**Guided rodless air cylinder for shuttling parts**

**Who needs it and why**
- An operator of automatic assembly lines, who runs the machines and pays for their repairs, must shuttle tools and parts between two end positions.
- A worn air cylinder should go to the bench while the tool keeps its alignment on the machine.

**What it must do**
- Stroke: 400 mm, with at least 12 mm of trim at each end.
- Push 440 N from a 0.5 MPa supply, and withstand 0.8 MPa.
- Carry 62 kg at up to 600 mm/s and 6 kg at 1,500 mm/s, both at 0.5 MPa, and stop without outside help.
- Run five million double strokes between overhauls, indoors, in dust.

**Limits**
- At most 850 mm long, 210 mm wide and 85 mm high, with air fittings and tool mounting but without hoses and cables.
- At most 18 kg, so that one fitter can lift it in.

**What it must fit**
- Flat, horizontal machine beds of two kinds: M8 threads on 712 × 57 mm, reached from above, or M6 screws from below in two rows 53.5 mm apart, at varying places along the bed.
- Small tools: four M6 screws on 100 × 70 mm and two 6 mm dowels, 70 mm apart across the travel.
- Large tools: four M8 screws on 140 × 105 mm and two 10 mm dowels, 105 mm apart across the travel.
- Two 1/4 inch air hoses, both arriving at the same end.
- A 24 V DC controller with PNP inputs and cables that end in M8 three-pin sockets, which must know when either end is reached.
- The machine supplies valves, emergency exhaust and guarding.

**Business**
- 800 a year.
- A middle-priced product: repair cost counts as much as purchase price.

**Design reasoning**

**What the brief loads it with**

I allow 4.7 kg for the moving parts.

- Heavy case: 66.7 kg at 0.6 m/s holds 12.0 J. Light case: 10.7 kg at 1.5 m/s also holds 12.0 J.
- The piston keeps pushing while the load stops. Over 12 mm that adds 628 N × 0.012 m = 7.5 J, so each stop takes 19.5 J, at a mean force of 1.63 kN.

**Design decisions**

1. **A 40 mm bore.** Its area is 1,256 mm², which gives 628 N at 0.5 MPa and 1,005 N at 0.8 MPa. The required 440 N is 70 % of the first, and the rest covers friction and back pressure. A 32 mm bore gives 402 N before any friction.

2. **The guide beside the cylinder.** Stacked, a 55 mm tube, a 28 mm rail with block and a 20 mm base make 103 mm, against a limit of 85. Side by side, the load face is 58 mm high. The price is an offset: the drive pushes the carriage about 77 mm from the line of the stops.

3. **One rail, two ball blocks.** At 0.8 MPa that offset makes 1,005 N × 0.077 m = 77 N m of yaw, and braking the load brings it to about 95 N m. Blocks 84 mm apart share that as 1.1 kN each, where size 20 blocks usually carry over 10 kN. A second rail would need width and careful alignment. The 580 mm rail leaves about 15 mm beyond the blocks at each end of the stroke.

4. **A mechanical link through a slot.** A magnetic coupling needs no slot, but it can slip and lose the load. Here a yoke joins two pistons, and its 7 mm neck passes through an 8 mm slot. Outside, its slider sits between the table's end covers with 0.3 mm play along the travel and freedom across it, so the rail alone guides the load. The thrust acts 38 mm off the bore's axis. Two acetal wear rings, 154 mm apart, take that tilt with 250 N each, or 0.8 MPa on 40 × 8 mm at the rear and about 1.5 MPa in front, where the belt's gap halves the ring.

5. **A belt inside, a band outside.** A TPU belt seals the slot and dips 10.5 mm through the yoke. A 0.15 mm stainless band keeps dust out, held down by magnet strips. It lifts over 62 mm radii, so it bends at 193,000 × 0.15 / (2 × 62) = 233 MPa, which hard-rolled 301 strip should endure, being good for about 550.

6. **A thick tube with air passages in its wall.** A slot turns a tube into an open spring. At 0.8 MPa its 10 mm rear wall bends under 800 N mm per mm of length, which gives 48 MPa, and 51 with the direct pull. 6063-T6 yields at 160 MPa or more. The stress pulses by ±26 MPa, where the bare metal endures about ±70 and hard anodising takes some of that. A 5 mm passage in the wall feeds the far chamber, so both hoses meet the right end. An outside pipe would be easier to damage. The passage has 1/64 of the piston's area, and that limits speed.

7. **Hydraulic absorbers as end stops.** Air cushions slow the last part of the stroke, but they can't set where the table stops. An M14 × 1.5 absorber with 12 mm stroke takes 19.6 J, and its body is the final stop. It screws in by 16 mm for trim. Its holder backs onto the end plate, so the stop force doesn't depend on friction in the T-slot.

8. **Aluminium structure.** The guide body weighs about 2.9 kg. In steel it would weigh about 8.4 kg and break the mass limit.

9. **Two tool faces.** The table has the M6 pattern. A removable 16 mm plate adds the M8 pattern. It is 303 stainless steel: non-magnetic, since it passes over the switches, and hard-wearing in its threads. Its two 10 mm dowels are 24 mm long and stand 8 mm proud: flush ones couldn't locate a tool, and the height limit leaves 11 mm.

10. **Two units, four bolts.** Tube, head covers and pistons form one unit, and rail, table and base the other. Four M8 bolts and one 6 mm dowel join them. At 1,005 N the dowel alone would see 36 MPa in shear.

11. **Switches in grooves.** Magnets in the pistons work two PNP switches on top of the tube. Their leads leave beyond the table's travel and arch to the rear, so no cable moves.

**Making the pieces**

- *Guide body, table, tube, yoke:* extruded 6063-T6, machined and hard anodised. Tubes alone use 520 m a year, which justifies a die, so their main features run lengthwise.
- *End plates, end covers, head covers, stop holders:* milled 6061-T6. They are short, and bar needs no die.
- *Pistons, cushion rings, needles, stoppers:* turned from aluminium, brass, free-cutting steel and C45. The stoppers are hardened.
- *Wear rings, separators, belt guides, scrapers, slide bearings, belt clamps:* moulded acetal, because they rub or need small shaped edges.
- *Seal belt:* extruded TPU. *Dust band:* cropped from strip with rounded edges. *Top cover:* laser-cut stainless steel. *Adapter plate:* milled.
- *Bought:* rail and blocks, absorbers, switches, speed controllers, seals, magnets, plugs, pins and screws.

**Assembly**

1. Slide the square nuts into the guide body. Fit the rail, blocks and dowelled end plates.
2. Build the table with its end covers and stoppers, and screw it to the blocks.
3. Pin the pistons to the yoke, thread the greased belt through, and slide both into the tube.
4. Fit belt clamps, dust band, scrapers and top cover, then the head covers. Tighten the band's set screws.
5. Plug the drive unit in from the rear and tighten its four bolts.
6. Fit the stop holders and absorbers, set the stroke and tighten the holder bolts. Add switches, speed controllers and adapter plate.

**Service**

Vent the air, take off hoses and switch plugs, undo four bolts and draw the drive unit out to the rear. Rail, table and tool stay put.

**Check against the brief**

| Target | Verdict |
|---|---|
| 400 mm stroke, 12 mm trim | Met: 400 mm, 16 mm at each end |
| 440 N at 0.5 MPa | 628 N before friction; to be tested |
| 0.8 MPa | 51 MPa in the tube's rear wall, which yields at 160 or more; leakage and fatigue to be tested |
| 62 kg at 600 mm/s | Absorber energy not shown: 19.5 J of 19.6 J, with the moving parts only estimated, so the new absorbers need a higher rating; yaw on the guide to be tested; missed for tall loads, see below |
| 6 kg at 1,500 mm/s | Missed with both hoses at one end: about 800 mm/s, estimated. Rear ports lead straight into each chamber for full speed; to be tested. With these controllers there, the unit would be 222 mm wide, against 210. To reach it from one end, the wall passage, its drillings and the speed controllers must be wider; their size and the tube's strength have to be worked out, and the tube may grow thicker. The controllers must take hoses of 1/4 inch bore: tube of 1/4 inch outside diameter, which they take now, has a bore of about 4 mm, less than the passage |
| Five million double strokes, dust | To be tested, once the guide's life over 4,000 km and the wear of rings, belt and seals are worked out; the new absorbers must be rated for five million stops |
| 850 × 210 × 85 mm | Met as modelled: 768 × 184 × 82 mm, with the dowels for large tools; to be checked again with the new absorbers, air passage and speed controllers |
| 18 kg | Met on an estimate of 15.8 kg as modelled; to be weighed with the changed parts |
| Bed, tool, air and signal connections | Bed, tools and signals met: M8 on 712 × 57 mm, M6 nuts in rows 53.5 mm apart, both tool patterns, PNP switches with M8 plugs. Air open: the operator must still say whether the hoses measure 1/4 inch outside, as the controllers take now, or in the bore, as full speed needs |
| Cylinder off, tool undisturbed | Met: the four bolts that free it hold neither rail, table nor tool |
| Middle price | Not costed; purchase and repair cost have to be worked out for 800 a year |

**Weak spots I accept, but for the short absorbers**

- Until tests show more, I allow 60 N m of load moment in pitch and 50 N m in roll. Drive, load and stop together already yaw the guide by about 75 N m at 0.5 MPa and 95 N m at 0.8 MPa, which is to be tested. Stopping 62 kg from 600 mm/s in 12 mm takes 930 N, so its centre of mass may lie only about 35 mm above the adapter plate. Taller loads must run slower. To carry them at 600 mm/s, absorbers with a longer stroke and a higher energy rating must replace these, with holders to suit, and they may lengthen the unit. Their size has to be worked out for the tallest 62 kg tool, whose height the operator must still give and whose start at full thrust must also stay within the 60 N m.
- At 0.8 MPa the thrust uses 12.1 J of each absorber, and 62 kg must slow to about 470 mm/s.
- The absorbers cover the front M8 mounting screws. They must be screwed in to reach them, and the stroke set again.
- There is no brake. With the air exhausted, the carriage is free to move. Under air it closes on its stops with full force, so it must run behind the machine's guard.

The model below still has the narrow air passage, the narrow speed controllers and the short absorbers. I won't release it until all three are changed.

design.py (build123d, millimetres) builds the pieces and their assembly, and ends with product, the parts list, where each made piece names the folder of its shop programs. Its other words: bodies: what moves as one, the first standing still; joins: how the copies of a body hold; joints: a tree, each at 0 in the pose drawn; after: joints that move first; holds_by: the pair that keeps a setting, or hand, or load; stops: copies that meet at the end of a range; followers: pushed along until they touch; cables: drawn only; order: each copy with the way it comes from, and how far; show: about six seconds of the product at work; bends: pressed aside as the other moves; carries: the load of its use; yearly: how many are made in a year; spec: the ratings, loads, sizes and flows of such a product; drives: what moves each axis; tools: tool points with their payload. Part 1 of 2:

FILE: design.py
"""Guided rodless air cylinder, 40 mm bore, 400 mm stroke.

x runs along the stroke from its middle, y from the front face of the guide body to the rear, z up from the mounting face.
Pieces of the guide unit keep that y and z. Pieces of the drive unit are built about the bore's axis with the slot toward -Y;
their sizes named _U are distances from that axis toward the slot, and those named _W distances above and below it.
"""
from math import atan, cos, degrees, radians, sin, sqrt, tan
from typing import NamedTuple

from build123d import *


# ---------------------------------------------------------------- main sizes
STROKE, BORE = 400, 40
LENGTH, WIDTH, HEIGHT = 730, 161, 58
END_L, END_TOP, END_BOTTOM = 40, 56.5, 1.5  # head covers and end plates
END_X = LENGTH / 2 - END_L
TABLE_X = STROKE / 2
LEAD_IN = 0.3  # chamfer at the mouths of holes
EDGE = 0.4  # broken edges
PIN_PRESS = 0.02  # a hole that holds an m6 pin is reamed this much under size
DRAFT = 0.6  # degrees, on moulded pieces
RESIN_PRESS = 0.1  # a resin bearing is this much larger than its pocket

# ---------------------------------------------------------------- guide unit
GUIDE_W, DECK_Z, RIB_W, RIB_Z, GUIDE_CHAMFER = 82.1, 21, 10.5, 30, 0.8
SIDE_GROOVE_Z = 4.8
GROOVE_D, GROOVE_NECK, GROOVE_SINK = 4.2, 3.2, 2.4  # groove for 4 mm round switches
T_NECK, T_POCKET = 6.6, 10.5  # T-slot for M6 square nuts
TOP_T_LIP, TOP_T_DEPTH = 4, 11
TOP_T_RELIEF = 13  # room for the holder bolts' tips, which sink as the holder's slit closes
BASE_T_LIP, BASE_T_DEPTH, BASE_T_SPAN = 3, 7, 53.5
BASE_T_RELIEF = 11.5  # a mounting screw may end anywhere from 6.2 to this deep
MOUNT_X, MOUNT_Y, MOUNT_SPAN = 356, 46.5, 57
MOUNT_D, MOUNT_BORE = 9, (14, 32.5)  # for M8 socket screws
MOUNT_YS = (MOUNT_Y - MOUNT_SPAN / 2, MOUNT_Y + MOUNT_SPAN / 2)
BASE_T_YS = (MOUNT_Y - BASE_T_SPAN / 2, MOUNT_Y + BASE_T_SPAN / 2)
BASE_NUT_XS = (-270, -90, 90, 270)
NUT_W, NUT_H, THIN_NUT_H = 10, 5, 3.2  # DIN 557 and DIN 562, M6

RAIL_L, RAIL_W, RAIL_H, RAIL_Y, RAIL_Z = 580, 20, 15.5, 48, 20  # size 20 profile rail
RAIL_PITCH, RAIL_SCREWS, RAIL_BORE = 60, 10, (9.5, 8.5)
RAIL_XS = [RAIL_PITCH * (k - (RAIL_SCREWS - 1) / 2) for k in range(RAIL_SCREWS)]
SEAT_L, SEAT_W, SEAT_R = 648, 20.3, 6.5  # the seat's rear wall is the rail's datum
SEAT_Y = RAIL_Y + RAIL_W / 2 - SEAT_W / 2
SEAT_GROOVE_W, SEAT_GROOVE_Z = 3, RAIL_Z - 0.5  # runs along the middle of the seat
BLOCK_L, BLOCK_STEEL_L, BLOCK_W, BLOCK_H, BLOCK_HOLES = 66.5, 46.5, 42, 22, 32
BLOCK_TOP, BLOCK_XS = RAIL_Z + 28, (-42, 42)

PLATE_FRONT, PLATE_REAR = 0.5, 99.5  # the head cover seats against the rear face
CHANNEL_YS, CHANNEL_Z = (4, 27.5), 37
SHELF_Y, SHELF_Z, HEEL_Y = 82.8, 43, GUIDE_W + 0.2
PLATE_SCREWS = [(END_L / 2, y) for y in (42, 61)]
PLATE_DOWELS = [(x, 54) for x in (7, END_L - 7)]
HOLD_XS, HOLD_Y = (9, 31.5), 91.5  # the bolts that hold the drive unit
DRIVE_DOWEL_X, DRIVE_DOWEL_Z, DRIVE_DOWEL_SINK = END_L / 2, 12, 10  # in the right end plate; it locates the drive unit along the stroke

TABLE_L, TABLE_W, TABLE_FRONT = 158, 80.3, 1.8
TABLE_REAR = TABLE_FRONT + TABLE_W
SKIRT_Y, SKIRT_Z = RAIL_Y - BLOCK_W / 2 - 1, 32
LEG_Y, LEG_Z = RAIL_Y + BLOCK_W / 2, 24  # the leg is the blocks' datum
LOAD_Y, LOAD_PATTERN, LOAD_DEPTH = 42, (100, 70), 13
LOAD_YS = (LOAD_Y - LOAD_PATTERN[1] / 2, LOAD_Y + LOAD_PATTERN[1] / 2)
LOAD_PLACES = [(s * LOAD_PATTERN[0] / 2, y) for s in (-1, 1) for y in LOAD_YS]
DOWEL_D, DOWEL_DEPTH, DOWEL_SLOT_L, DOWEL_SLOT_W = 6, 8, 9, 6.04
DOWEL_L, DOWEL_PROUD = 16, 7
BLOCK_PLACES = [(x + s * BLOCK_HOLES / 2, RAIL_Y + t * BLOCK_HOLES / 2) for x in BLOCK_XS for s in (-1, 1) for t in (-1, 1)]
TABLE_MAGNET_Y, TABLE_MAGNET = 11, (12, 20)  # a rod that lies along the stroke: 5 mT in the side groove
TABLE_MAGNET_POCKET, TABLE_MAGNET_DEPTH = (27, 12.1, 4.1), 12.2  # length, width, corner radius

COVER_T, COVER_TOP, COVER_REAR, COVER_R = 11, 57.7, 100, 3.5
ARCH_YS, ARCH_Z = (35, 61), 37.5
FORK_Y, FORK_Z = 83.5, 12  # the part that takes the slider's thrust
WINDOW_Y, WINDOW_W = 95.5, 10.3  # lets out the dirt that the scraper wipes off the band
COVER_FRONT_SCREW, COVER_REAR_SCREWS = (7, 51.5), [(76, 50), (76, 35)]

HOLDER_L, HOLDER_W, HOLDER_TOP, HOLDER_PLAY = 25, 38, 57, 0.2
HOLDER_BOLT_XS, HOLDER_BOLT_Y, HOLDER_BORE = (-6.25, 6.25), 31, (10.5, 6.2)
HOLDER_X = END_X - HOLDER_L / 2
HOLDER_SLIT = 2  # the two bolts, at 3 N m each, clamp the absorber's thread across it; it stays open on the loosest 6H/6g pair
STOP_RANGE = 16
ABSORBER_Y, ABSORBER_Z = 15.5, 45.5
ABSORBER_D, ABSORBER_PITCH, ABSORBER_L, ABSORBER_STROKE, ROD_D = 14, 1.5, 67.3, 12, 5
ROD_INSIDE = 10
ABSORBER_KEY = (6, 4)  # hexagon socket in its rear end, reached through the end plate's channel
STOPPER_D, STOPPER_H, STOPPER_SHANK, STOPPER_SHANK_L = 10, 2, 6, 8
ABSORBER_X = TABLE_X + TABLE_L / 2 + COVER_T + STOPPER_H

ADAPTER_L, ADAPTER_W, ADAPTER_T = 158, 130, 16
ADAPTER_PATTERN, ADAPTER_BORE, ADAPTER_DOWEL_D, SPARE_HOLE_X = (140, 105), (11, 7), 10, 59.5
ADAPTER_DOWEL_L = 24  # stands 8 proud of the plate; the height limit allows 11

# ---------------------------------------------------------------- drive unit
TUBE_L, TUBE_U, TUBE_W = 2 * END_X, 30, (END_TOP - END_BOTTOM) / 2
AXIS_Y, AXIS_Z = WIDTH - TUBE_U, END_BOTTOM + TUBE_W
FLUTE_W, FLUTE_DEPTH, TUBE_CHAMFER = 36, 0.5, 0.5
BORE_LEAD = 0.8  # leads the seals in
GROOVE_U, SWITCH_X, SWITCH_L, SWITCH_D = 26.2, 268, 22, 4
SLOT_W, STEP_U, STEP_W = 4, 23.2, 5.6
SLOT_LEAD = (0.8, 0.4)  # (u, w) of the chamfer that leads the belt's arms into the slot
LIP_W, LIP_ROOT = 8.5, (20.2, STEP_W)  # the belt's seat slopes from this (u, w) and runs out into the bore at 11 degrees
LIP_TIP = (sqrt((BORE / 2) ** 2 - LIP_W ** 2), LIP_W)
BAND_U, BAND_SEAT_W = 28, 10
STRIP_W, STRIP_SIZE, STRIP_GROOVE = 7, (2, 3), (2.5, 3.2)  # magnet strips, and mouth and floor of the dovetails that grip them
TIE_FRONT, TIE_REAR = (-16, 22), (24, 21.5)  # (Y, +-Z) of the head cover screws
PASSAGE_Y, PASSAGE_W, PASSAGE_D = 23.5, 12, 5  # air passages in the wall
CLOCK_PIN, CLOCK_PIN_D, CLOCK_PIN_L, CLOCK_PIN_SINK = (-24.5, -19), 4, 12, 7  # (Y, Z) of the dowel that clocks a head cover on its spigot
TIE_PLACES = [(y, s * w) for y, w in (TIE_FRONT, TIE_REAR) for s in (-1, 1)]

HEAD_U, LUG_U, LUG_W = AXIS_Y - PLATE_REAR, AXIS_Y - 83, SHELF_Z - AXIS_Z
HOLD_BORE, TIE_BORE, LEAD_GROOVE_DEPTH = (14, 8.3), (9.5, 6), 4.6
SPIGOT_D, SPIGOT_L, SPIGOT_CHAMFER = BORE - 0.1, 8, 0.8
GASKET_X, GASKET_GROOVE_D, GASKET_GROOVE_W = -4, 36.7, 2.8  # for a 36.5 x 2 O-ring
POCKET_L, POCKET_U, POCKET_W, POCKET_R = 10.5, 28.4, 12.2, 2.1  # takes the ends of belt and band
SET_SCREW_X, SET_SCREW_W = 5, 5
# ISO 7-1 Rp 1/4, the size of G 1/4: taper plugs and fittings seal in its parallel thread. The shop taps no taper for 1/4 NPT
PORT_THREAD, PORT_DRILL, PORT_Y = (13.157, 1.337, 10), 11.5, 10
SIDE_PORT_X, GALLERY_D = 15, 7
LINK_ANGLE, LINK_L = 20, 28.5  # a slanted hole leads from each passage of the tube straight into its end port
BALL_D, BALL_PRESS, BALL_SEAT = 6, 0.03, 5  # the ball that shuts the riser is pressed home on the riser's edge, 7 short of the nearest air way
BALL_SINK = BALL_SEAT + (BALL_D - 0.2 - PASSAGE_D) / 2 * tan(radians(31)) - sqrt(BALL_D ** 2 - PASSAGE_D ** 2) / 2
O_RING_SEAT = (10.2, 1.15)  # for a 7 x 1.5 O-ring
CUSHION_D, CUSHION_L, CUSHION_SHANK, CUSHION_SHANK_L, CUSHION_NOSE = 12, 31, 10, 8, (4, 0.8)  # shuts the exhaust for the last 24 mm
CUSHION_PRESS, STOPPER_PRESS = 0.04, 0.025  # interference of the pressed shanks
NEEDLE_X, NEEDLE_MOUTH = 9, (7.3, 3)
NEEDLE_BORE, NEEDLE_THREAD = (6.7, 11.5), (5, 0.5, 17.7)
NEEDLE_CHAMBER, BYPASS_D, BYPASS_W, NEEDLE_SEAT_D = 20.5, 2.5, 8.5, 3
NEEDLE_SINK, NEEDLE_HEAD, NEEDLE_GROOVE = 4, (6.55, 5.7), (3.9, 2.3, 4.7)  # head (d, length), groove (d, from, to)
NEEDLE_RELIEF, NEEDLE_THREAD_END, NEEDLE_STEM = (4.2, 7), 12.4, (3.6, 14.5)  # (d, to)
NEEDLE_TIP, NEEDLE_SLOT = (1.4, 19.5), (0.8, 1.2)
KEEPER_D, KEEPER_L, KEEPER_Y, KEEPER_SINK = 2, 14, 3.1, 1.9  # a pin over the needle's rim, so that it can't be screwed out and blown away
SEAT_SINK = NEEDLE_CHAMBER + (NEEDLE_THREAD[0] - NEEDLE_THREAD[1] - NEEDLE_SEAT_D) / 2 * tan(radians(31))
NEEDLE_SHUT = SEAT_SINK - NEEDLE_SINK - NEEDLE_STEM[1] - (NEEDLE_STEM[0] - NEEDLE_SEAT_D) * (NEEDLE_TIP[1] - NEEDLE_STEM[1]) / (NEEDLE_STEM[0] - NEEDLE_TIP[0])
NEEDLE_OPEN = NEEDLE_SINK - KEEPER_SINK - KEEPER_D / 2  # 3.8 mm2 between cone and seat

# The piston group is inside the tube
SLIDER_L, SLIDER_US, SLIDER_W = TABLE_L - 0.3, (30.7, 45.5), 17
YOKE_L, YOKE_D, NECK_W, CHANNEL_U, CHANNEL_W = 70, 39, 3.5, 33.7, 10
TUNNEL_W = 9.2
TUNNEL = [(9, 3), (6.6, 4.8), (6.6, TUNNEL_W), (9.2, TUNNEL_W), (15.8, 5.5)]  # (u, w); a rib under the belt's body keeps its lips off the floor
PEG_D, PEG_L, PEG_US = 4, 7, (27, 20)  # the first peg, between belt and band, is pinned
PEG_PIN_X, PEG_PIN_D, PEG_PIN_L = YOKE_L / 2 - 3.5, 1.5, 6
PAD_X, PAD_W, PAD_POCKET, PAD_T, PAD_PLAY = 65, 13.5, (22, 4), 2.5, 0.3  # off the tube's extruded face; the pads take over the slider's tilt before worn rings let metal touch
PAD_SINK = TUBE_U + PAD_PLAY + PAD_T - SLIDER_US[0]
SCRAPER_PIN, SCRAPER_PIN_D, SCRAPER_PIN_L = (74, 37), 4, 32  # (x, u)
TOP_COVER_T, TOP_COVER_SCREW_X = 0.76, 67
PISTON_END, PISTON_SHANK, PISTON_SHANK_L, PISTON_PIN_X, PISTON_PIN_D, PISTON_PIN_L = 116, 12, 16, 27, 4, 36
SEAL_X, SEAL_GROOVE_D, SEAL_GROOVE_W = 105, 30, 5  # for a 40 x 30 x 4 lip seal
CUSHION_BORE, CUSHION_LEAD, CUSHION_SEAL_X, CUSHION_SEAL_D, CUSHION_SEAL_W = (13, CUSHION_L + 2), 0.5, 109, 18, 5  # for a 12 x 18 cushion seal
RING_X, RING_L, RING_D, RING_GROOVE_D, RING_GAP, RING_PLAY = 73, 8, BORE - 0.2, 37, 19.5, 0.1
RING_NOTCH = (3, 5.4)  # length and width; it straddles the end of a magnet, which keys the ring
MAGNET_D, MAGNET_L, MAGNET_R, MAGNET_ANGLE = 8, 15, 15.2, 58  # rods that lie along the stroke: 5 to 7 mT, either way round, at a switch that needs about 3
MAGNET_X, MAGNET_POCKET = SWITCH_X - TABLE_X, (20, 8.1, 2.9)  # length, width, corner radius
BELT_L, BELT_PATH_U, BELT_TOP_U, BELT_FLOOR_U, BELT_GRIP = 670, 22, 25.5, 22.5, 0.25
BELT_DIP, BELT_KNEES, BELT_R, BELT_LIP_PRESS = 10.5, (36, 84), 50, 0.2
BELT_BEAD_U, BELT_ARM_TIP = 24.5, (2.8, 3.7)  # an arm is widest at its bead, and its tip is narrower than the slot
RAMP_ANGLE = degrees(atan(BELT_DIP / (BELT_KNEES[1] - BELT_KNEES[0])))
RAMP_U, RAMP_W = 6.8, TUNNEL_W  # the piston's belt channel at its shoulder; the belt's lips pass 0.4 or more above it
SHOE_X, SHOE_POCKET, SHOE_SINK, SHOE_CROWN, SHOE_PLAY = 32.5, (55, 8), 1.4, 18, 0.1  # the belt guide, along the channel's floor
BAND_L, BAND_W, BAND_T = 670, 9.5, 0.15
BAND_LIFT, BAND_KNEES, BAND_R = 6.1, (45, 65), 62  # +-233 MPa in hard-rolled strip, which endures about 550 and follows a magnet
SEPARATOR_END, SEPARATOR_W, SEPARATOR_RIM, SEPARATOR_WEB = 70, 3.85, 1.9, 2.4
SCRAPER_HEEL, SCRAPER_SOLE, SCRAPER_END, SCRAPER_W, SCRAPER_WALL, SCRAPER_PLAY = 66, (72.5, 75.5), 78.5, 9.8, 2.5, PAD_PLAY + 0.2  # the pads bear before the sole does
WIPER_L, WIPER_T, WIPER_RISE, WIPER_PRESS = 7, 1, 1.3, 0.2  # the scraper's lip presses on the band with about 4 N
CLAMP_L, CLAMP_W = 9.5, 10

RIGHT, LEFT, BACK, FRONT, UP, DOWN = (1, 0, 0), (-1, 0, 0), (0, 1, 0), (0, -1, 0), (0, 0, 1), (0, 0, -1)
PITCH = {2.5: 0.45, 3: 0.5, 4: 0.7, 5: 0.8, 6: 1, 8: 1.25}  # ISO coarse
CLEARANCE = {3: 3.4, 4: 4.5, 5: 5.5, 6: 6.6, 8: 9}
CAP_BORE = {4: (8, 4.2), 5: (9.5, 5.3), 6: (11, 6.5)}  # counterbores for ISO 4762 heads


# ---------------------------------------------------------------- holes
class Holes(NamedTuple):
    """Like holes: where their mouths lie, the way they run, and their steps, each measured from the mouth."""
    places: list
    along: tuple
    d: float
    depth: float
    end: str = "point"  # or "flat", or "through"
    bore: tuple = ()  # counterbore: d, depth
    thread: tuple = ()  # d, pitch, depth
    ream: tuple = ()  # d, depth
    lead: float = LEAD_IN


def tapped(places, along, d, depth):
    return Holes(places, along, round(d - PITCH[d] + 0.01, 1), depth + 4 * PITCH[d], thread=(d, PITCH[d], depth))


def tapped_through(places, along, d, depth, pitch=None):
    pitch = pitch or PITCH[d]
    return Holes(places, along, round(d - pitch + 0.01, 1), depth, "through", thread=(d, pitch, depth))


def reamed(places, along, d, depth, through=False, under=0):
    return Holes(places, along, d - 0.2, depth + (0 if through else 1), "through" if through else "point", ream=(d - under, depth))


def cleared(places, along, d, depth, bore=None):
    return Holes(places, along, CLEARANCE[d], depth, "through", CAP_BORE[d] if bore is None else bore)


def port(places, along, depth):
    return Holes(places, along, PORT_DRILL, depth, thread=PORT_THREAD)


def drill(*groups):
    """Cuts groups of holes out of the part being built."""
    for h in groups:
        steps = [(s[0] / 2, s[-1]) for s in (h.bore, h.thread, h.ream, (h.d, h.depth)) if s]
        r, z = steps[0][0], h.lead
        outline = [(0, 0), (r + h.lead, 0)]
        for r, to in steps:
            if to > z:
                outline += [(r, z), (r, to)]
                z = to
        outline.append((0, z + (r * tan(radians(31)) if h.end == "point" else 0)))
        with BuildSketch(Plane.XZ, mode=Mode.PRIVATE) as half:
            Polygon(*dict.fromkeys(outline), align=None)
        tool = revolve(half.sketch, Axis.Z, mode=Mode.PRIVATE)
        with Locations(*[Plane(p, z_dir=h.along).location for p in h.places]):
            add(tool, mode=Mode.SUBTRACT)


GUIDE_HOLES = {
    "rail screws": tapped([(x, RAIL_Y, RAIL_Z) for x in RAIL_XS], DOWN, 5, 11),
    "mounting holes": Holes([(s * MOUNT_X, y, DECK_Z) for s in (-1, 1) for y in MOUNT_YS], DOWN, MOUNT_D, DECK_Z, "through"),
    "end plate dowels": reamed([(s * (END_X + x), y, DECK_Z) for s in (-1, 1) for x, y in PLATE_DOWELS], DOWN, 5, 8, under=PIN_PRESS),
    "end plate screws": cleared([(s * (END_X + x), y, 0) for s in (-1, 1) for x, y in PLATE_SCREWS], UP, 6, DECK_Z),
}
PLATE_HOLES = {
    "rear mounting hole": Holes([(MOUNT_X - END_X, MOUNT_YS[1], END_TOP)], DOWN, MOUNT_D, END_TOP - DECK_Z, "through", MOUNT_BORE, lead=0.1),
    "front mounting hole": Holes([(MOUNT_X - END_X, MOUNT_YS[0], CHANNEL_Z)], DOWN, MOUNT_D, CHANNEL_Z - DECK_Z, "through", (MOUNT_BORE[0], MOUNT_BORE[1] - END_TOP + CHANNEL_Z)),
    "holding bolts": tapped([(x, HOLD_Y, SHELF_Z) for x in HOLD_XS], DOWN, 8, 17),
    "screws": tapped([(x, y, DECK_Z) for x, y in PLATE_SCREWS], UP, 6, 13),
    "dowels": reamed([(x, y, DECK_Z) for x, y in PLATE_DOWELS], UP, 5, 9),
}
DRIVE_DOWEL_HOLE = reamed([(DRIVE_DOWEL_X, PLATE_REAR, DRIVE_DOWEL_Z)], FRONT, DOWEL_D, DRIVE_DOWEL_SINK, under=PIN_PRESS)
TABLE_HOLES = {
    "load holes": tapped([(x, y, HEIGHT) for x, y in LOAD_PLACES], DOWN, 6, LOAD_DEPTH),
    "dowel hole": reamed([(0, LOAD_YS[1], HEIGHT)], DOWN, DOWEL_D, DOWEL_DEPTH),
    "block screws": cleared([(x, y, HEIGHT) for x, y in BLOCK_PLACES], DOWN, 5, HEIGHT - BLOCK_TOP),
}
TABLE_END_HOLES = [tapped([(s * TABLE_L / 2, y, z) for y, z in places], (-s, 0, 0), d, depth)
                   for s in (-1, 1) for places, d, depth in (([COVER_FRONT_SCREW], 4, 11), (COVER_REAR_SCREWS, 5, 16))]
COVER_HOLES = {
    "front screw": cleared([(COVER_T, *COVER_FRONT_SCREW)], LEFT, 4, COVER_T),
    "rear screws": cleared([(COVER_T, y, z) for y, z in COVER_REAR_SCREWS], LEFT, 5, COVER_T),
    "stopper": reamed([(COVER_T, ABSORBER_Y, ABSORBER_Z)], LEFT, STOPPER_SHANK, COVER_T, through=True),
}
HOLDER_HOLES = {
    "absorber": tapped_through([(HOLDER_L / 2, ABSORBER_Y, ABSORBER_Z)], LEFT, ABSORBER_D, HOLDER_L, ABSORBER_PITCH),
    "bolts": cleared([(x, HOLDER_BOLT_Y, HOLDER_TOP) for x in HOLDER_BOLT_XS], DOWN, 6, HOLDER_TOP - DECK_Z, HOLDER_BORE)._replace(lead=0.1),
}
ADAPTER_HOLES = {
    "table screws": cleared([(x, y - LOAD_Y, ADAPTER_T) for x, y in [*LOAD_PLACES, (SPARE_HOLE_X, LOAD_YS[0])]], DOWN, 6, ADAPTER_T, ADAPTER_BORE),
    "table dowels": reamed([(0, y - LOAD_Y, ADAPTER_T) for y in LOAD_YS], DOWN, DOWEL_D, ADAPTER_T, through=True, under=PIN_PRESS),
    "tool screws": tapped_through([(s * ADAPTER_PATTERN[0] / 2, t * ADAPTER_PATTERN[1] / 2, ADAPTER_T) for s in (-1, 1) for t in (-1, 1)], DOWN, 8, ADAPTER_T),
    "tool dowels": reamed([(0, t * ADAPTER_PATTERN[1] / 2, ADAPTER_T) for t in (-1, 1)], DOWN, ADAPTER_DOWEL_D, ADAPTER_T, through=True, under=PIN_PRESS),
}
ADAPTER_LEADS = Holes([(0, y - LOAD_Y, 0) for y in LOAD_YS], UP, DOWEL_D - PIN_PRESS, 1, "flat")  # the table dowels are pressed in from below
TUBE_HOLES = [holes for s in (-1, 1) for holes in (
    tapped([(s * TUBE_L / 2, y, z) for y, z in TIE_PLACES], (-s, 0, 0), 5, 14),
    Holes([(s * TUBE_L / 2, *CLOCK_PIN)], (-s, 0, 0), CLOCK_PIN_D - 0.2, CLOCK_PIN_SINK, ream=(CLOCK_PIN_D + 0.03, CLOCK_PIN_SINK)))]
YOKE_END_HOLES = {s: {
    "piston seat": reamed([(s * YOKE_L / 2, 0, 0)], (-s, 0, 0), PISTON_SHANK, PISTON_SHANK_L + 1),
    "separator pegs": Holes([(s * YOKE_L / 2, -u, 0) for u in PEG_US], (-s, 0, 0), PEG_D, PEG_L + 1),
} for s in (-1, 1)}
YOKE_HOLES = {
    "piston pins": Holes([(s * PISTON_PIN_X, 0, YOKE_D / 2) for s in (-1, 1)], DOWN, PISTON_PIN_D, YOKE_D, "through", lead=0),
    "separator pins": Holes([(s * PEG_PIN_X, -PEG_US[0], NECK_W) for s in (-1, 1)], DOWN, PEG_PIN_D, 2 * NECK_W, "through", lead=0),
    "scraper pins": reamed([(s * SCRAPER_PIN[0], -SCRAPER_PIN[1], SLIDER_W) for s in (-1, 1)], DOWN, SCRAPER_PIN_D, 2 * SLIDER_W, through=True, under=PIN_PRESS),
    "top cover screws": tapped([(s * TOP_COVER_SCREW_X, -SLIDER_US[1], t * PAD_W) for s in (-1, 1) for t in (-1, 1)], BACK, 3, 7),
}
PISTON_PIN_HOLE = Holes([(PISTON_PIN_X, 0, PISTON_SHANK / 2)], DOWN, PISTON_PIN_D, PISTON_SHANK, "through", lead=0)
MAGNET_WAYS = [Vector(0, -cos(radians(MAGNET_ANGLE)), s * sin(radians(MAGNET_ANGLE))) for s in (-1, 1)]
MAGNET_FLOORS = [Plane(Vector(MAGNET_X, 0, 0) + way * (MAGNET_R - MAGNET_D / 2), RIGHT, way) for way in MAGNET_WAYS]
RAMP = Plane((YOKE_L / 2, -RAMP_U, 0), Vector(RIGHT).rotate(Axis.Z, -RAMP_ANGLE), Vector(FRONT).rotate(Axis.Z, -RAMP_ANGLE))  # the floor of the belt channel


def head_holes(feed):
    """A head cover's holes. The upper line (feed = 1) serves the right chamber and the lower one (-1) the left, from either end."""
    lines = (PASSAGE_W, -PASSAGE_W)
    return {
        "cushion ring seat": reamed([(-SPIGOT_L, 0, 0)], RIGHT, CUSHION_SHANK, CUSHION_SHANK_L + 0.5),
        "gallery": Holes([(-SPIGOT_L, 0, 0)], RIGHT, GALLERY_D, SPIGOT_L + SIDE_PORT_X + GALLERY_D / 2, lead=0),
        "bypass": Holes([(-SPIGOT_L, 0, BYPASS_W)], RIGHT, BYPASS_D, SPIGOT_L + NEEDLE_X - 1, lead=0),
        "clock pin": reamed([(0, *CLOCK_PIN)], RIGHT, CLOCK_PIN_D, CLOCK_PIN_SINK, under=PIN_PRESS),
        "O-ring seats": Holes([(0, PASSAGE_Y, w) for w in lines], RIGHT, *O_RING_SEAT, "flat", lead=0),
        "links": Holes([(0, PASSAGE_Y, w) for w in lines], tuple(Vector(RIGHT).rotate(Axis.Z, -LINK_ANGLE)), PASSAGE_D, LINK_L, lead=0),
        "rear screws": cleared([(END_L, TIE_REAR[0], s * TIE_REAR[1]) for s in (-1, 1)], LEFT, 5, END_L, TIE_BORE),
        "front screws": cleared([(END_L - TIE_BORE[1], TIE_FRONT[0], s * TIE_FRONT[1]) for s in (-1, 1)], LEFT, 5, END_L - TIE_BORE[1], ())._replace(lead=0),
        "end ports": port([(END_L, PORT_Y, w) for w in lines], LEFT, 16),
        "feed": Holes([(END_L, PORT_Y, feed * PASSAGE_W)], LEFT, PASSAGE_D, END_L - SIDE_PORT_X + PASSAGE_D / 2, lead=0),
        "side port": port([(SIDE_PORT_X, TUBE_U, 0)], FRONT, 13),
        "side gallery": Holes([(SIDE_PORT_X, TUBE_U, 0)], FRONT, GALLERY_D, TUBE_U - 2, lead=0),
        "ball seat": reamed([(SIDE_PORT_X, PORT_Y, -TUBE_W)], UP, BALL_D, BALL_SEAT - 0.5, under=BALL_PRESS)._replace(depth=BALL_SEAT),
        "riser": Holes([(SIDE_PORT_X, PORT_Y, -TUBE_W)], UP, PASSAGE_D, TUBE_W + max(0, feed * PASSAGE_W), lead=0),
        "needle": Holes([(NEEDLE_X, 0, TUBE_W)], DOWN, NEEDLE_THREAD[0] - NEEDLE_THREAD[1], NEEDLE_CHAMBER, bore=NEEDLE_BORE, thread=NEEDLE_THREAD, lead=0),
        "needle mouth": Holes([(NEEDLE_X, 0, TUBE_W)], DOWN, *NEEDLE_MOUTH, lead=0.1),
        "needle keeper": Holes([(0, KEEPER_Y, TUBE_W - KEEPER_SINK)], RIGHT, KEEPER_D, KEEPER_L + 0.5, lead=0),
        "needle seat": Holes([(NEEDLE_X, 0, TUBE_W)], DOWN, NEEDLE_SEAT_D, TUBE_W - 2, lead=0),
        "holding bolts": cleared([(x, HOLD_Y - AXIS_Y, TUBE_W) for x in HOLD_XS], DOWN, 8, TUBE_W - LUG_W, HOLD_BORE),
        "set screws": tapped_through([(SET_SCREW_X, -HEAD_U, s * SET_SCREW_W) for s in (-1, 1)], BACK, 3, HEAD_U - POCKET_U)._replace(lead=0.1),
    }


# ---------------------------------------------------------------- sections
def across(half):
    """(Y, Z) corners of a drive unit section that is the same above and below the axis, from its upper (u, w) corners."""
    return [(-u, w) for u, w in half] + [(-u, -w) for u, w in reversed(half)]


def rounded_outline(corners, plane):
    """A sketch of corners (a, b) or (a, b, radius)."""
    with BuildSketch(plane) as outline:
        Polygon(*[c[:2] for c in corners], align=None)
        for a, b, r in (c for c in corners if len(c) == 3):
            fillet(outline.vertices().sort_by_distance((a, b, 0))[0], r)
    return outline.sketch


def switch_groove():
    """The groove's section below a face at y = 0."""
    with BuildSketch() as groove:
        with Locations((0, -GROOVE_SINK)):
            Circle(GROOVE_D / 2)
        Rectangle(GROOVE_NECK, 2 * GROOVE_SINK)
    return groove.sketch


def t_slot(lip, depth, relief=0):
    """A T-slot's section below a face at y = 0. Its neck runs on to the depth relief, for a screw's tip."""
    with BuildSketch() as slot:
        Rectangle(T_NECK, 2 * max(lip, relief))
        with Locations((0, -(lip + depth) / 2)):
            RectangleRounded(T_POCKET, depth - lip, 0.2)
    return slot.sketch


def guide_section():
    c = GUIDE_CHAMFER
    with BuildSketch() as section:
        Polygon((c, 0), (GUIDE_W - c, 0), (GUIDE_W, c), (GUIDE_W, DECK_Z - EDGE), (GUIDE_W - EDGE, DECK_Z), (RIB_W, DECK_Z),
                (RIB_W, RIB_Z - EDGE), (RIB_W - EDGE, RIB_Z), (c, RIB_Z), (0, RIB_Z - c), (0, c), align=None)
        with Locations((HOLDER_BOLT_Y, DECK_Z)):
            add(t_slot(TOP_T_LIP, TOP_T_DEPTH, TOP_T_RELIEF), mode=Mode.SUBTRACT)
        with Locations(*[(y, 0) for y in BASE_T_YS]):
            add(t_slot(BASE_T_LIP, BASE_T_DEPTH, BASE_T_RELIEF), rotation=180, mode=Mode.SUBTRACT)
        with Locations((RAIL_Y, DECK_Z)):
            Rectangle(SEAT_GROOVE_W, 2 * (DECK_Z - SEAT_GROOVE_Z), mode=Mode.SUBTRACT)
        with Locations((0, SIDE_GROOVE_Z)):
            add(switch_groove(), rotation=90, mode=Mode.SUBTRACT)
    return section.sketch


def tube_section():
    with BuildSketch() as section:
        Rectangle(2 * TUBE_U, 2 * TUBE_W)
        chamfer(section.vertices(), TUBE_CHAMFER)
        with Locations((0, TUBE_W), (0, -TUBE_W)):
            Rectangle(FLUTE_W, 2 * FLUTE_DEPTH, mode=Mode.SUBTRACT)
        Circle(BORE / 2, mode=Mode.SUBTRACT)
        in_bore = tuple(2 * tip - root for tip, root in zip(LIP_TIP, LIP_ROOT))  # the seat's slope, carried on
        slot = [in_bore, LIP_ROOT, (STEP_U, STEP_W), (STEP_U, SLOT_W + SLOT_LEAD[1]), (STEP_U + SLOT_LEAD[0], SLOT_W),
                (BAND_U, SLOT_W), (BAND_U, BAND_SEAT_W), (TUBE_U, BAND_SEAT_W)]
        Polygon(*across(slot), align=None, mode=Mode.SUBTRACT)
        with Locations(*[(STRIP_SIZE[0] / 2 - BAND_U, s * STRIP_W) for s in (-1, 1)]):
            (mouth, floor), half = STRIP_GROOVE, STRIP_SIZE[0] / 2
            Polygon((-half, -mouth / 2), (half, -floor / 2), (half, floor / 2), (-half, mouth / 2), align=None, mode=Mode.SUBTRACT)
        with Locations(*[(PASSAGE_Y, s * PASSAGE_W) for s in (-1, 1)]):
            Circle(PASSAGE_D / 2, mode=Mode.SUBTRACT)
        with Locations((-GROOVE_U, TUBE_W)):
            add(switch_groove(), mode=Mode.SUBTRACT)
    return section.sketch


def slider_bars():
    """The two bars of the slider, which run its whole length."""
    with BuildSketch() as bars:
        with Locations(*[(-sum(SLIDER_US) / 2, s * (SLIDER_W + CHANNEL_W) / 2) for s in (-1, 1)]):
            Rectangle(SLIDER_US[1] - SLIDER_US[0], SLIDER_W - CHANNEL_W)
        chamfer([v for v in bars.vertices() if abs(v.Y) > PAD_W], EDGE)
    return bars.sketch


def yoke_core():
    """Body, neck and web of the yoke, which are cut back at both ends."""
    with BuildSketch() as core:
        Circle(YOKE_D / 2)
        Polygon(*across([(0, NECK_W), (SLIDER_US[0], NECK_W), (SLIDER_US[0], CHANNEL_W), (CHANNEL_U, CHANNEL_W)]), align=None)
        add(rounded_outline([(*c, 0.5) for c in across(TUNNEL)], Plane.XY), mode=Mode.SUBTRACT)
    return core.sketch


def belt_section():
    """Two feather-edged lips, two ledges under the slot's steps and two tapered arms that grip its walls.

    A lip is the wedge between seat and bore, drawn sprung outward at its edge: once seated it presses there, and lies flush with the bore.
    """
    r, tip_u = BORE / 2, LIP_TIP[0] + BELT_LIP_PRESS
    root_u = sqrt(r ** 2 - STEP_W ** 2)
    half = [(tip_u, LIP_W), LIP_ROOT, (20.6, 4.4), (21.5, 5.3), (STEP_U, 5.3), (STEP_U, SLOT_W), (BELT_BEAD_U, SLOT_W + BELT_GRIP),
            (BELT_TOP_U, BELT_ARM_TIP[1]), (BELT_TOP_U, BELT_ARM_TIP[0]), (BELT_FLOOR_U, 2.6)]
    with BuildSketch() as section:
        with BuildLine():
            Polyline(*across(half))
            ThreePointArc((-root_u, STEP_W), (-r, 0), (-root_u, -STEP_W))
            for s in (-1, 1):
                RadiusArc((-root_u, s * STEP_W), (-tip_u, s * LIP_W), s * r)
        make_face()
    return section.sketch


def hump(length, u, rise, knees, radius):
    """The line of belt or band along the tube: it leaves its seat only at the slider."""
    near, far = knees
    with BuildLine() as line:
        FilletPolyline((-length / 2, -u), (TABLE_X - far, -u), (TABLE_X - near, -u - rise), (TABLE_X + near, -u - rise), (TABLE_X + far, -u), (length / 2, -u), radius=radius)
    return line.wire()


TABLE_SECTION = [(TABLE_FRONT, SKIRT_Z), (SKIRT_Y, SKIRT_Z), (SKIRT_Y, BLOCK_TOP), (LEG_Y, BLOCK_TOP), (LEG_Y, LEG_Z), (TABLE_REAR, LEG_Z), (TABLE_REAR, HEIGHT), (TABLE_FRONT, HEIGHT)]
PLATE_SECTION = [(PLATE_FRONT, DECK_Z), (HEEL_Y, DECK_Z), (HEEL_Y, END_BOTTOM), (PLATE_REAR, END_BOTTOM), (PLATE_REAR, SHELF_Z), (SHELF_Y, SHELF_Z), (SHELF_Y, END_TOP),
                 (CHANNEL_YS[1], END_TOP), (CHANNEL_YS[1], CHANNEL_Z), (CHANNEL_YS[0], CHANNEL_Z), (CHANNEL_YS[0], END_TOP), (PLATE_FRONT, END_TOP)]
COVER_OUTLINE = [(TABLE_FRONT, SKIRT_Z), (ARCH_YS[0], SKIRT_Z), (ARCH_YS[0], ARCH_Z, COVER_R), (ARCH_YS[1], ARCH_Z, COVER_R), (ARCH_YS[1], LEG_Z), (FORK_Y, LEG_Z, COVER_R),
                 (FORK_Y, FORK_Z), (COVER_REAR, FORK_Z), (COVER_REAR, AXIS_Z - WINDOW_W), (WINDOW_Y, AXIS_Z - WINDOW_W, COVER_R),
                 (WINDOW_Y, AXIS_Z + WINDOW_W, COVER_R), (COVER_REAR, AXIS_Z + WINDOW_W), (COVER_REAR, COVER_TOP), (TABLE_FRONT, COVER_TOP)]
HOLDER_SECTION = [(0, RIB_Z + HOLDER_PLAY), (RIB_W + HOLDER_PLAY, RIB_Z + HOLDER_PLAY), (RIB_W + HOLDER_PLAY, DECK_Z), (HOLDER_W, DECK_Z), (HOLDER_W, HOLDER_TOP), (0, HOLDER_TOP)]
HEAD_SECTION = [(-HEAD_U, -TUBE_W), (TUBE_U, -TUBE_W), (TUBE_U, TUBE_W), (-LUG_U, TUBE_W), (-LUG_U, LUG_W), (-HEAD_U, LUG_W)]

# Half sections of the turned pieces: (radius, place along the axis)
PISTON_OUTLINE = [(PISTON_SHANK / 2 - 0.5, YOKE_L / 2 - PISTON_SHANK_L), (PISTON_SHANK / 2 - 0.02, YOKE_L / 2 - PISTON_SHANK_L + 0.5), (PISTON_SHANK / 2 - 0.02, YOKE_L / 2),
                  (YOKE_D / 2 - 0.5, YOKE_L / 2), (YOKE_D / 2, YOKE_L / 2 + 0.5), (YOKE_D / 2, PISTON_END - 2), (YOKE_D / 2 - 0.8, PISTON_END)]
CUSHION_OUTLINE = [((CUSHION_SHANK + CUSHION_PRESS) / 2 - 0.3, -CUSHION_SHANK_L), ((CUSHION_SHANK + CUSHION_PRESS) / 2, 1 - CUSHION_SHANK_L), ((CUSHION_SHANK + CUSHION_PRESS) / 2, 0),
                   (CUSHION_D / 2, 0), (CUSHION_D / 2, CUSHION_L - CUSHION_NOSE[0]), (CUSHION_D / 2 - CUSHION_NOSE[1], CUSHION_L)]
STOPPER_OUTLINE = [((STOPPER_SHANK + STOPPER_PRESS) / 2 - 0.3, -STOPPER_SHANK_L), ((STOPPER_SHANK + STOPPER_PRESS) / 2, 1 - STOPPER_SHANK_L), ((STOPPER_SHANK + STOPPER_PRESS) / 2, 0),
                   (STOPPER_D / 2, 0), (STOPPER_D / 2, STOPPER_H - LEAD_IN), (STOPPER_D / 2 - LEAD_IN, STOPPER_H)]
NEEDLE_OUTLINE = [(NEEDLE_TIP[0] / 2, -NEEDLE_TIP[1]), (NEEDLE_STEM[0] / 2, -NEEDLE_STEM[1]), (NEEDLE_STEM[0] / 2, -NEEDLE_THREAD_END), (NEEDLE_THREAD[0] / 2 - 0.4, -NEEDLE_THREAD_END),
                  (NEEDLE_THREAD[0] / 2, 0.4 - NEEDLE_THREAD_END), (NEEDLE_THREAD[0] / 2, -NEEDLE_HEAD[1]), (NEEDLE_HEAD[0] / 2 - LEAD_IN, -NEEDLE_HEAD[1]),
                  (NEEDLE_HEAD[0] / 2, LEAD_IN - NEEDLE_HEAD[1]), (NEEDLE_HEAD[0] / 2, 0)]


def turned(outline, axis=Axis.Z):
    """Adds a solid of revolution to the part being built, from (radius, place along the axis) corners."""
    corners = [(0, outline[0][1]), *outline, (0, outline[-1][1])]
    with BuildSketch(Plane.XZ, mode=Mode.PRIVATE) as half:
        Polygon(*[c[::-1] if axis == Axis.X else c for c in corners], align=None)
    revolve(half.sketch, axis)


def groove(inner, outer, start, width, plane=Plane.XY):
    """Cuts a ring between two diameters out of the part being built."""
    with BuildSketch(plane.offset(start), mode=Mode.PRIVATE) as ring:
        Circle(outer / 2)
        Circle(inner / 2, mode=Mode.SUBTRACT)
    extrude(ring.sketch, width, mode=Mode.SUBTRACT)


# ---------------------------------------------------------------- guide unit
def make_guide_body():
    with BuildPart() as body:
        extrude(Plane.YZ * guide_section(), LENGTH / 2, both=True)
        with Locations(*[(s * (END_X + END_L / 2), RIB_W / 2, RIB_Z) for s in (-1, 1)]):  # the rib gives way to the end plates
            Box(END_L, RIB_W, 2 * (RIB_Z - DECK_Z), mode=Mode.SUBTRACT)
        with BuildSketch(Plane.XY.offset(RAIL_Z)):
            with Locations((0, SEAT_Y)):
                RectangleRounded(SEAT_L, SEAT_W, SEAT_R)
        extrude(amount=DECK_Z - RAIL_Z, mode=Mode.SUBTRACT)
        drill(*GUIDE_HOLES.values())
    return body.part


def end_plate_with(*holes):
    with BuildPart() as plate:
        extrude(rounded_outline(PLATE_SECTION, Plane.YZ), END_L, dir=RIGHT)
        drill(*PLATE_HOLES.values(), *holes)
    return plate.part


def make_end_plate_right():
    return end_plate_with(DRIVE_DOWEL_HOLE)


def make_end_plate_left():
    with BuildPart() as plate:
        add(end_plate_with())
        mirror(about=Plane.YZ, mode=Mode.REPLACE)
    return plate.part


def make_table():
    with BuildPart() as table:
        extrude(rounded_outline(TABLE_SECTION, Plane.YZ), TABLE_L / 2, both=True)
        with BuildSketch(Plane.XY.offset(HEIGHT)):
            with Locations((0, LOAD_YS[0])):
                SlotOverall(DOWEL_SLOT_L, DOWEL_SLOT_W, rotation=90)
        extrude(amount=-DOWEL_DEPTH, mode=Mode.SUBTRACT)
        with BuildSketch(Plane.XY.offset(SKIRT_Z)):
            with Locations((0, TABLE_MAGNET_Y)):
                RectangleRounded(*TABLE_MAGNET_POCKET)
        extrude(amount=TABLE_MAGNET_DEPTH, mode=Mode.SUBTRACT)
        drill(*TABLE_HOLES.values(), *TABLE_END_HOLES)
    return table.part


def make_end_cover_right():
    with BuildPart() as cover:
        extrude(rounded_outline(COVER_OUTLINE, Plane.YZ), COVER_T, dir=RIGHT)
        chamfer([e for f in cover.faces().filter_by(Axis.X) for e in f.edges()], LEAD_IN)  # also leads the slider in
        drill(*COVER_HOLES.values())
    return cover.part


def make_end_cover_left():
    with BuildPart() as cover:
        add(make_end_cover_right())
        mirror(about=Plane.YZ, mode=Mode.REPLACE)
    return cover.part


def make_stopper():
    with BuildPart() as stopper:
        turned(STOPPER_OUTLINE)
    return stopper.part


def make_stop_holder():
    with BuildPart() as holder:
        extrude(rounded_outline(HOLDER_SECTION, Plane.YZ), HOLDER_L / 2, both=True)
        drill(*HOLDER_HOLES.values())
        with Locations((0, ABSORBER_Y, ABSORBER_Z)):
            Box(HOLDER_L, HOLDER_W, HOLDER_SLIT, align=(Align.CENTER, Align.MIN, Align.CENTER), mode=Mode.SUBTRACT)
    return holder.part


def make_adapter_plate():
    with BuildPart() as plate:
        with BuildSketch():
            Rectangle(ADAPTER_L, ADAPTER_W)
        extrude(amount=ADAPTER_T)
        chamfer(plate.edges().filter_by(Plane.XY), EDGE)
        drill(*ADAPTER_HOLES.values(), ADAPTER_LEADS)
    return plate.part


# ---------------------------------------------------------------- drive unit
def make_tube():
    with BuildPart() as tube:
        extrude(Plane.YZ * tube_section(), TUBE_L / 2, both=True)
        drill(*TUBE_HOLES, *[Holes([(s * TUBE_L / 2, 0, 0)], (-s, 0, 0), BORE - 2, 3, "flat", lead=BORE_LEAD + 1) for s in (-1, 1)])
    return tube.part


def belt_pocket():
    """The pocket's floor carries the spigot's curve on under the belt."""
    with BuildSketch() as pocket:
        with Locations((-POCKET_U, 0)):
            Rectangle(POCKET_U, 2 * POCKET_W, align=(Align.MIN, Align.CENTER))
        Circle(SPIGOT_D / 2, mode=Mode.SUBTRACT)
        fillet(pocket.vertices(), POCKET_R)
    return pocket.sketch


def head_cover(feed):
    with BuildPart() as cover:
        extrude(rounded_outline(HEAD_SECTION, Plane.YZ), END_L, dir=RIGHT)
        turned([(SPIGOT_D / 2 - SPIGOT_CHAMFER, -SPIGOT_L), (SPIGOT_D / 2, SPIGOT_CHAMFER - SPIGOT_L), (SPIGOT_D / 2, 0)], Axis.X)
        groove(GASKET_GROOVE_D, BORE, GASKET_X - GASKET_GROOVE_W / 2, GASKET_GROOVE_W, Plane.YZ)
        extrude(Plane.YZ * belt_pocket(), POCKET_L, dir=RIGHT, mode=Mode.SUBTRACT)
        with Locations((END_L / 2, -GROOVE_U, TUBE_W)):  # the switches slide in through this groove
            Box(END_L, GROOVE_D, 2 * LEAD_GROOVE_DEPTH, mode=Mode.SUBTRACT)
        with BuildSketch(Plane.YZ.offset(END_L)):  # open seats for the front screws
            with Locations(*[(TIE_FRONT[0], s * TUBE_W) for s in (-1, 1)]):
                SlotCenterToCenter(2 * (TUBE_W - TIE_FRONT[1]), TIE_BORE[0], rotation=90)
        extrude(amount=-TIE_BORE[1], mode=Mode.SUBTRACT)
        drill(*head_holes(feed).values())
    return cover.part


def make_head_cover_right():
    with BuildPart() as cover:
        add(head_cover(feed=1))
        with BuildSketch(Plane.XZ.offset(HEAD_U)):  # an upright slot for the drive dowel, so that the lug alone sets the height
            with Locations((DRIVE_DOWEL_X, DRIVE_DOWEL_Z - AXIS_Z)):
                SlotOverall(DOWEL_SLOT_L, DOWEL_SLOT_W, rotation=90)
        extrude(amount=-DOWEL_PROUD, mode=Mode.SUBTRACT)
    return cover.part


def make_head_cover_left():
    with BuildPart() as cover:
        add(head_cover(feed=-1))
        mirror(about=Plane.YZ, mode=Mode.REPLACE)
    return cover.part


def make_cushion_ring():
    with BuildPart() as ring:
        turned(CUSHION_OUTLINE)
        Hole(GALLERY_D / 2)
    return ring.part


def make_cushion_needle():
    with BuildPart() as needle:
        turned(NEEDLE_OUTLINE)
        groove(NEEDLE_GROOVE[0], NEEDLE_BORE[0], -NEEDLE_GROOVE[2], NEEDLE_GROOVE[2] - NEEDLE_GROOVE[1])
        groove(NEEDLE_RELIEF[0], NEEDLE_BORE[0], -NEEDLE_RELIEF[1], NEEDLE_RELIEF[1] - NEEDLE_HEAD[1])
        Box(NEEDLE_BORE[0], NEEDLE_SLOT[0], 2 * NEEDLE_SLOT[1], mode=Mode.SUBTRACT)
    return needle.part


def make_yoke():
    with BuildPart() as yoke:
        extrude(Plane.YZ * yoke_core(), YOKE_L / 2, both=True)
        extrude(Plane.YZ * slider_bars(), SLIDER_L / 2, both=True)
        with BuildSketch(Plane.XZ.offset(SLIDER_US[0])):  # pockets for the slide bearings
            with GridLocations(2 * PAD_X, 2 * PAD_W, 2, 2):
                SlotOverall(*PAD_POCKET)
        extrude(amount=PAD_SINK, mode=Mode.SUBTRACT)
        drill(*YOKE_END_HOLES[1].values(), *YOKE_END_HOLES[-1].values(), *YOKE_HOLES.values())
    return yoke.part

def make_piston():
    with BuildPart() as piston:
        turned(PISTON_OUTLINE, Axis.X)
        groove(RING_GROOVE_D, BORE, RING_X - RING_PLAY, RING_L + 2 * RING_PLAY, Plane.YZ)
        groove(SEAL_GROOVE_D, BORE, SEAL_X, SEAL_GROOVE_W, Plane.YZ)
        drill(Holes([(PISTON_END, 0, 0)], LEFT, *CUSHION_BORE, lead=CUSHION_LEAD))
        groove(CUSHION_D, CUSHION_SEAL_D, CUSHION_SEAL_X, CUSHION_SEAL_W, Plane.YZ)
        with BuildSketch():  # the channel in which the belt climbs back to its seat
            run = (BORE / 2 - RAMP_U) / tan(radians(RAMP_ANGLE))
            Polygon((YOKE_L / 2, -RAMP_U), (YOKE_L / 2, -BORE / 2), (YOKE_L / 2 + run, -BORE / 2), align=None)
        extrude(amount=RAMP_W, both=True, mode=Mode.SUBTRACT)
        with BuildSketch(RAMP):
            with Locations((SHOE_X, 0)):
                SlotOverall(*SHOE_POCKET)
        extrude(amount=-SHOE_SINK, mode=Mode.SUBTRACT)
        for floor in MAGNET_FLOORS:
            with BuildSketch(floor):
                RectangleRounded(*MAGNET_POCKET)
            extrude(amount=2 * MAGNET_D, mode=Mode.SUBTRACT)
        drill(PISTON_PIN_HOLE)
    return piston.part


def make_belt_guide():
    """A crowned shoe on the floor of the piston's channel. It bears on the belt's body, between the lips, and pushes it home ahead of the seal."""
    knee = RAMP.to_local_coords(Vector(BELT_KNEES[1], SHOE_PLAY - BORE / 2, 0))
    level = RAMP.to_local_coords(Vector(SEAL_X, SHOE_PLAY - BORE / 2, 0))
    with BuildPart() as shoe:
        with BuildLine(Plane.XZ) as ridge:
            FilletPolyline((0, knee.Z), (knee.X, knee.Z), (level.X, level.Z), radius=BELT_R - BELT_PATH_U + BORE / 2)
        with BuildSketch(Plane.YZ):
            with Locations((0, knee.Z - SHOE_CROWN)):
                Circle(SHOE_CROWN)
            with Locations((0, knee.Z)):
                Rectangle(2 * RAMP_W, SHOE_CROWN, mode=Mode.INTERSECT)
        sweep(path=ridge.wire())
        with BuildSketch(Plane.XY.offset(-SHOE_SINK)):
            with Locations((SHOE_X, 0)):
                SlotOverall(*[size + RESIN_PRESS for size in SHOE_POCKET])
        extrude(amount=SHOE_CROWN, mode=Mode.INTERSECT)
        walls = [f for f in shoe.faces() if abs(f.normal_at().Z) < 0.01]
        fillet([e for f in walls for e in f.edges() if e.bounding_box().min.Z > LEAD_IN - SHOE_SINK], 0.5)
        chamfer(shoe.faces().sort_by(Axis.Z)[0].edges(), LEAD_IN)
    return shoe.part


def make_wear_ring():
    with BuildPart() as ring:
        with BuildSketch(Plane.YZ):
            Circle(RING_D / 2)
            Circle(RING_GROOVE_D / 2, mode=Mode.SUBTRACT)
            Rectangle(BORE, RING_GAP, align=(Align.MAX, Align.CENTER), mode=Mode.SUBTRACT)  # the gap for the belt
        extrude(amount=RING_L)
        with Locations(*[Plane(way * RING_D / 2, RIGHT, way).location for way in MAGNET_WAYS]):
            Box(2 * RING_NOTCH[0], RING_NOTCH[1], MAGNET_D, mode=Mode.SUBTRACT)
    return ring.part


def make_belt_separator():
    """A wedge in the slot: its inner edge peels the belt from its seat, and its outer edge lifts the band."""
    belt = lambda x: BELT_TOP_U + 0.5 - BELT_DIP * (BELT_KNEES[1] - x) / (BELT_KNEES[1] - BELT_KNEES[0])
    (near, far), root, top = BAND_KNEES, YOKE_L / 2, BAND_U + BAND_LIFT - 0.05  # above the yoke's web, so that the band runs on resin
    outline = [(root, -top), (near, -top, BAND_R), (SEPARATOR_END, BAND_LIFT * (SEPARATOR_END - near) / (far - near) - top, 1.5),
               (SEPARATOR_END, -belt(SEPARATOR_END), 1.5), (BELT_KNEES[0], -belt(BELT_KNEES[0])), (root, -belt(BELT_KNEES[0]))]
    with BuildPart() as separator:
        wedge = rounded_outline(outline, Plane.XY)
        extrude(wedge, SEPARATOR_W, taper=DRAFT)
        with BuildSketch(Plane.XY.offset(SEPARATOR_WEB / 2)):  # a pocket with round corners
            add(wedge)
            offset(amount=-SEPARATOR_RIM - 1)
            offset(amount=1)
        extrude(amount=SEPARATOR_W, mode=Mode.SUBTRACT)
        fillet(separator.faces().filter_by(Plane.XY).sort_by(Axis.Z)[1].edges(), 0.6)
        mirror(about=Plane.XY)
        for u in PEG_US:
            with Locations(Plane((root + 1, -u, 0), z_dir=LEFT).location):
                Cylinder(PEG_D / 2 - 0.1, PEG_L + 1, align=(Align.CENTER, Align.CENTER, Align.MIN))
        chamfer(separator.edges().group_by(Axis.X)[0], 0.5)
        with Locations((PEG_PIN_X, -PEG_US[0])):
            Hole(PEG_PIN_D / 2 + 0.15)
    return separator.part


def make_scraper():
    """Closes the slider's end and lays the band back on its magnets. Pin and top cover hold it fast, and its sprung lip wipes the band."""
    (x, u), end, wall = SCRAPER_PIN, SCRAPER_END, SCRAPER_WALL
    sole, top, heel = BAND_U + BAND_T + SCRAPER_PLAY, SLIDER_US[1], SCRAPER_HEEL
    root, edge = sole + WIPER_RISE, BAND_U + BAND_T - WIPER_PRESS
    lip = [(end, -root - WIPER_T), (end + WIPER_L, -edge - WIPER_T), (end + WIPER_L, -edge), (end, -root)]
    outline = [*lip, (SCRAPER_SOLE[1], -sole), (SCRAPER_SOLE[0], -sole), (heel, -sole - 1.1), (heel, -sole - 1.1 - wall), (end - wall, -sole - wall - 0.3, 1),
               (end - wall, wall - top, 1), (heel, wall - top), (heel, -top), (end, -top)]
    with BuildPart() as scraper:
        with BuildSketch():
            add(rounded_outline(outline, Plane.XY))
            with Locations((x, -u)):
                Circle(SCRAPER_PIN_D / 2 + 1.6)
                Rectangle(end - x - 1, SCRAPER_PIN_D + 3.2, align=(Align.MIN, Align.CENTER))
        extrude(amount=SCRAPER_W, both=True, taper=DRAFT)
        with BuildSketch():
            with Locations((x, -u)):
                Circle(SCRAPER_PIN_D / 2)
        extrude(amount=SCRAPER_W, both=True, taper=-DRAFT, mode=Mode.SUBTRACT)
    return scraper.part


def make_slide_bearing():
    with BuildPart() as pad:
        with BuildSketch():
            SlotOverall(*[size + RESIN_PRESS for size in PAD_POCKET])
        extrude(amount=PAD_T)
        chamfer(pad.edges().filter_by(Plane.XY), LEAD_IN)
    return pad.part


def make_belt_clamp():
    """Lies between band and belt, so that the set screws hold both: a tongue in the belt's channel, and a rib on each ledge."""
    with BuildPart() as clamp:
        with BuildSketch(Plane.YZ):
            Polygon(*across([(BELT_FLOOR_U, 1.2), (BELT_TOP_U, 1.4), (BELT_TOP_U, SLOT_W + BELT_GRIP), (STEP_U, SLOT_W + BELT_GRIP + 0.1), (STEP_U, SLOT_W + 2), (BELT_TOP_U, SLOT_W + 2.1), (BELT_TOP_U, CLAMP_W), (BAND_U, CLAMP_W)]), align=None)
        extrude(amount=CLAMP_L / 2, both=True)
    return clamp.part


def make_seal_belt():
    with BuildPart() as belt:
        sweep(Plane.YZ.offset(-BELT_L / 2) * belt_section(), hump(BELT_L, BELT_PATH_U, -BELT_DIP, BELT_KNEES, BELT_R))
    return belt.part


def make_dust_band():
    with BuildPart() as band:
        with BuildSketch(Plane.YZ.offset(-BAND_L / 2)):
            with Locations((-BAND_U - BAND_T / 2, 0)):
                Rectangle(BAND_T, 2 * BAND_W)
        sweep(path=hump(BAND_L, BAND_U + BAND_T / 2, BAND_LIFT, BAND_KNEES, BAND_R))
    return band.part


TOP_COVER_SIZE, TOP_COVER_R = (2 * SCRAPER_END, 2 * SLIDER_W), 1.5


def make_top_cover():
    with BuildPart() as cover:
        with BuildSketch():
            RectangleRounded(*TOP_COVER_SIZE, TOP_COVER_R)
            with GridLocations(2 * TOP_COVER_SCREW_X, 2 * PAD_W, 2, 2):
                Circle(CLEARANCE[3] / 2, mode=Mode.SUBTRACT)
        extrude(amount=TOP_COVER_T)
    return cover.part


# ---------------------------------------------------------------- bought parts
def hex_socket(across_flats, top, depth):
    with BuildSketch(Plane.XY.offset(top), mode=Mode.PRIVATE) as key:
        RegularPolygon(across_flats / 2, 6, major_radius=False)
    extrude(key.sketch, -depth, mode=Mode.SUBTRACT)


def make_cap_screw(d, length):
    """ISO 4762."""
    head, key = {4: (7, 3), 5: (8.5, 4), 6: (10, 5), 8: (13, 6)}[d]
    tip = min(0.6, 0.12 * d)
    with BuildPart() as screw:
        turned([(d / 2 - tip, -length), (d / 2, tip - length), (d / 2, 0), (head / 2, 0), (head / 2, 0.9 * d), (head / 2 - 0.08 * d, d)])
        hex_socket(key, d, 0.55 * d)
    return screw.part


def make_button_screw():
    """ISO 7380 M3x6."""
    with BuildPart() as screw:
        turned([(1.15, -6), (1.5, -5.65), (1.5, 0), (2.85, 0), (2.85, 0.25), (2.6, 0.66), (1.3, 1.65)])
        hex_socket(2, 1.65, 1)
    return screw.part


def make_set_screw(d, length):
    """ISO 4026."""
    with BuildPart() as screw:
        turned([(0.38 * d, -length), (d / 2, 0.12 * d - length), (d / 2, 0)])
        hex_socket(d / 2, 0, 0.39 * length)
    return screw.part


def make_pin(d, length):
    """ISO 2338 pins."""
    with BuildPart() as pin:
        Cylinder(d / 2, length, align=(Align.CENTER, Align.CENTER, Align.MIN))
        chamfer(pin.edges().filter_by(GeomType.CIRCLE), d / 10)
    return pin.part


def make_magnet(d, length):
    """A stock rod magnet, with its poles at its ends."""
    with BuildPart() as magnet:
        Cylinder(d / 2, length, align=(Align.CENTER, Align.CENTER, Align.MIN))
        chamfer(magnet.edges().filter_by(GeomType.CIRCLE), 0.2)
    return magnet.part


def make_spring_pin(d, length):
    """ISO 8752, as it sits in its hole."""
    with BuildPart() as pin:
        Cylinder(d / 2, length)
        chamfer(pin.edges().filter_by(GeomType.CIRCLE), 0.08 * d)
        Hole(0.3 * d)
        Box(0.1 * d, d, length, align=(Align.CENTER, Align.MIN, Align.CENTER), mode=Mode.SUBTRACT)
    return pin.part


def make_square_nut(height):
    with BuildPart() as nut:
        Box(NUT_W, NUT_W, height, align=(Align.CENTER, Align.CENTER, Align.MIN))
        Hole(3)
    return nut.part


def make_o_ring(bore, cord):
    with BuildPart() as ring:
        Torus((bore + cord) / 2, cord / 2)
    return ring.part


def make_ball():
    with BuildPart() as ball:
        Sphere(BALL_D / 2)
    return ball.part
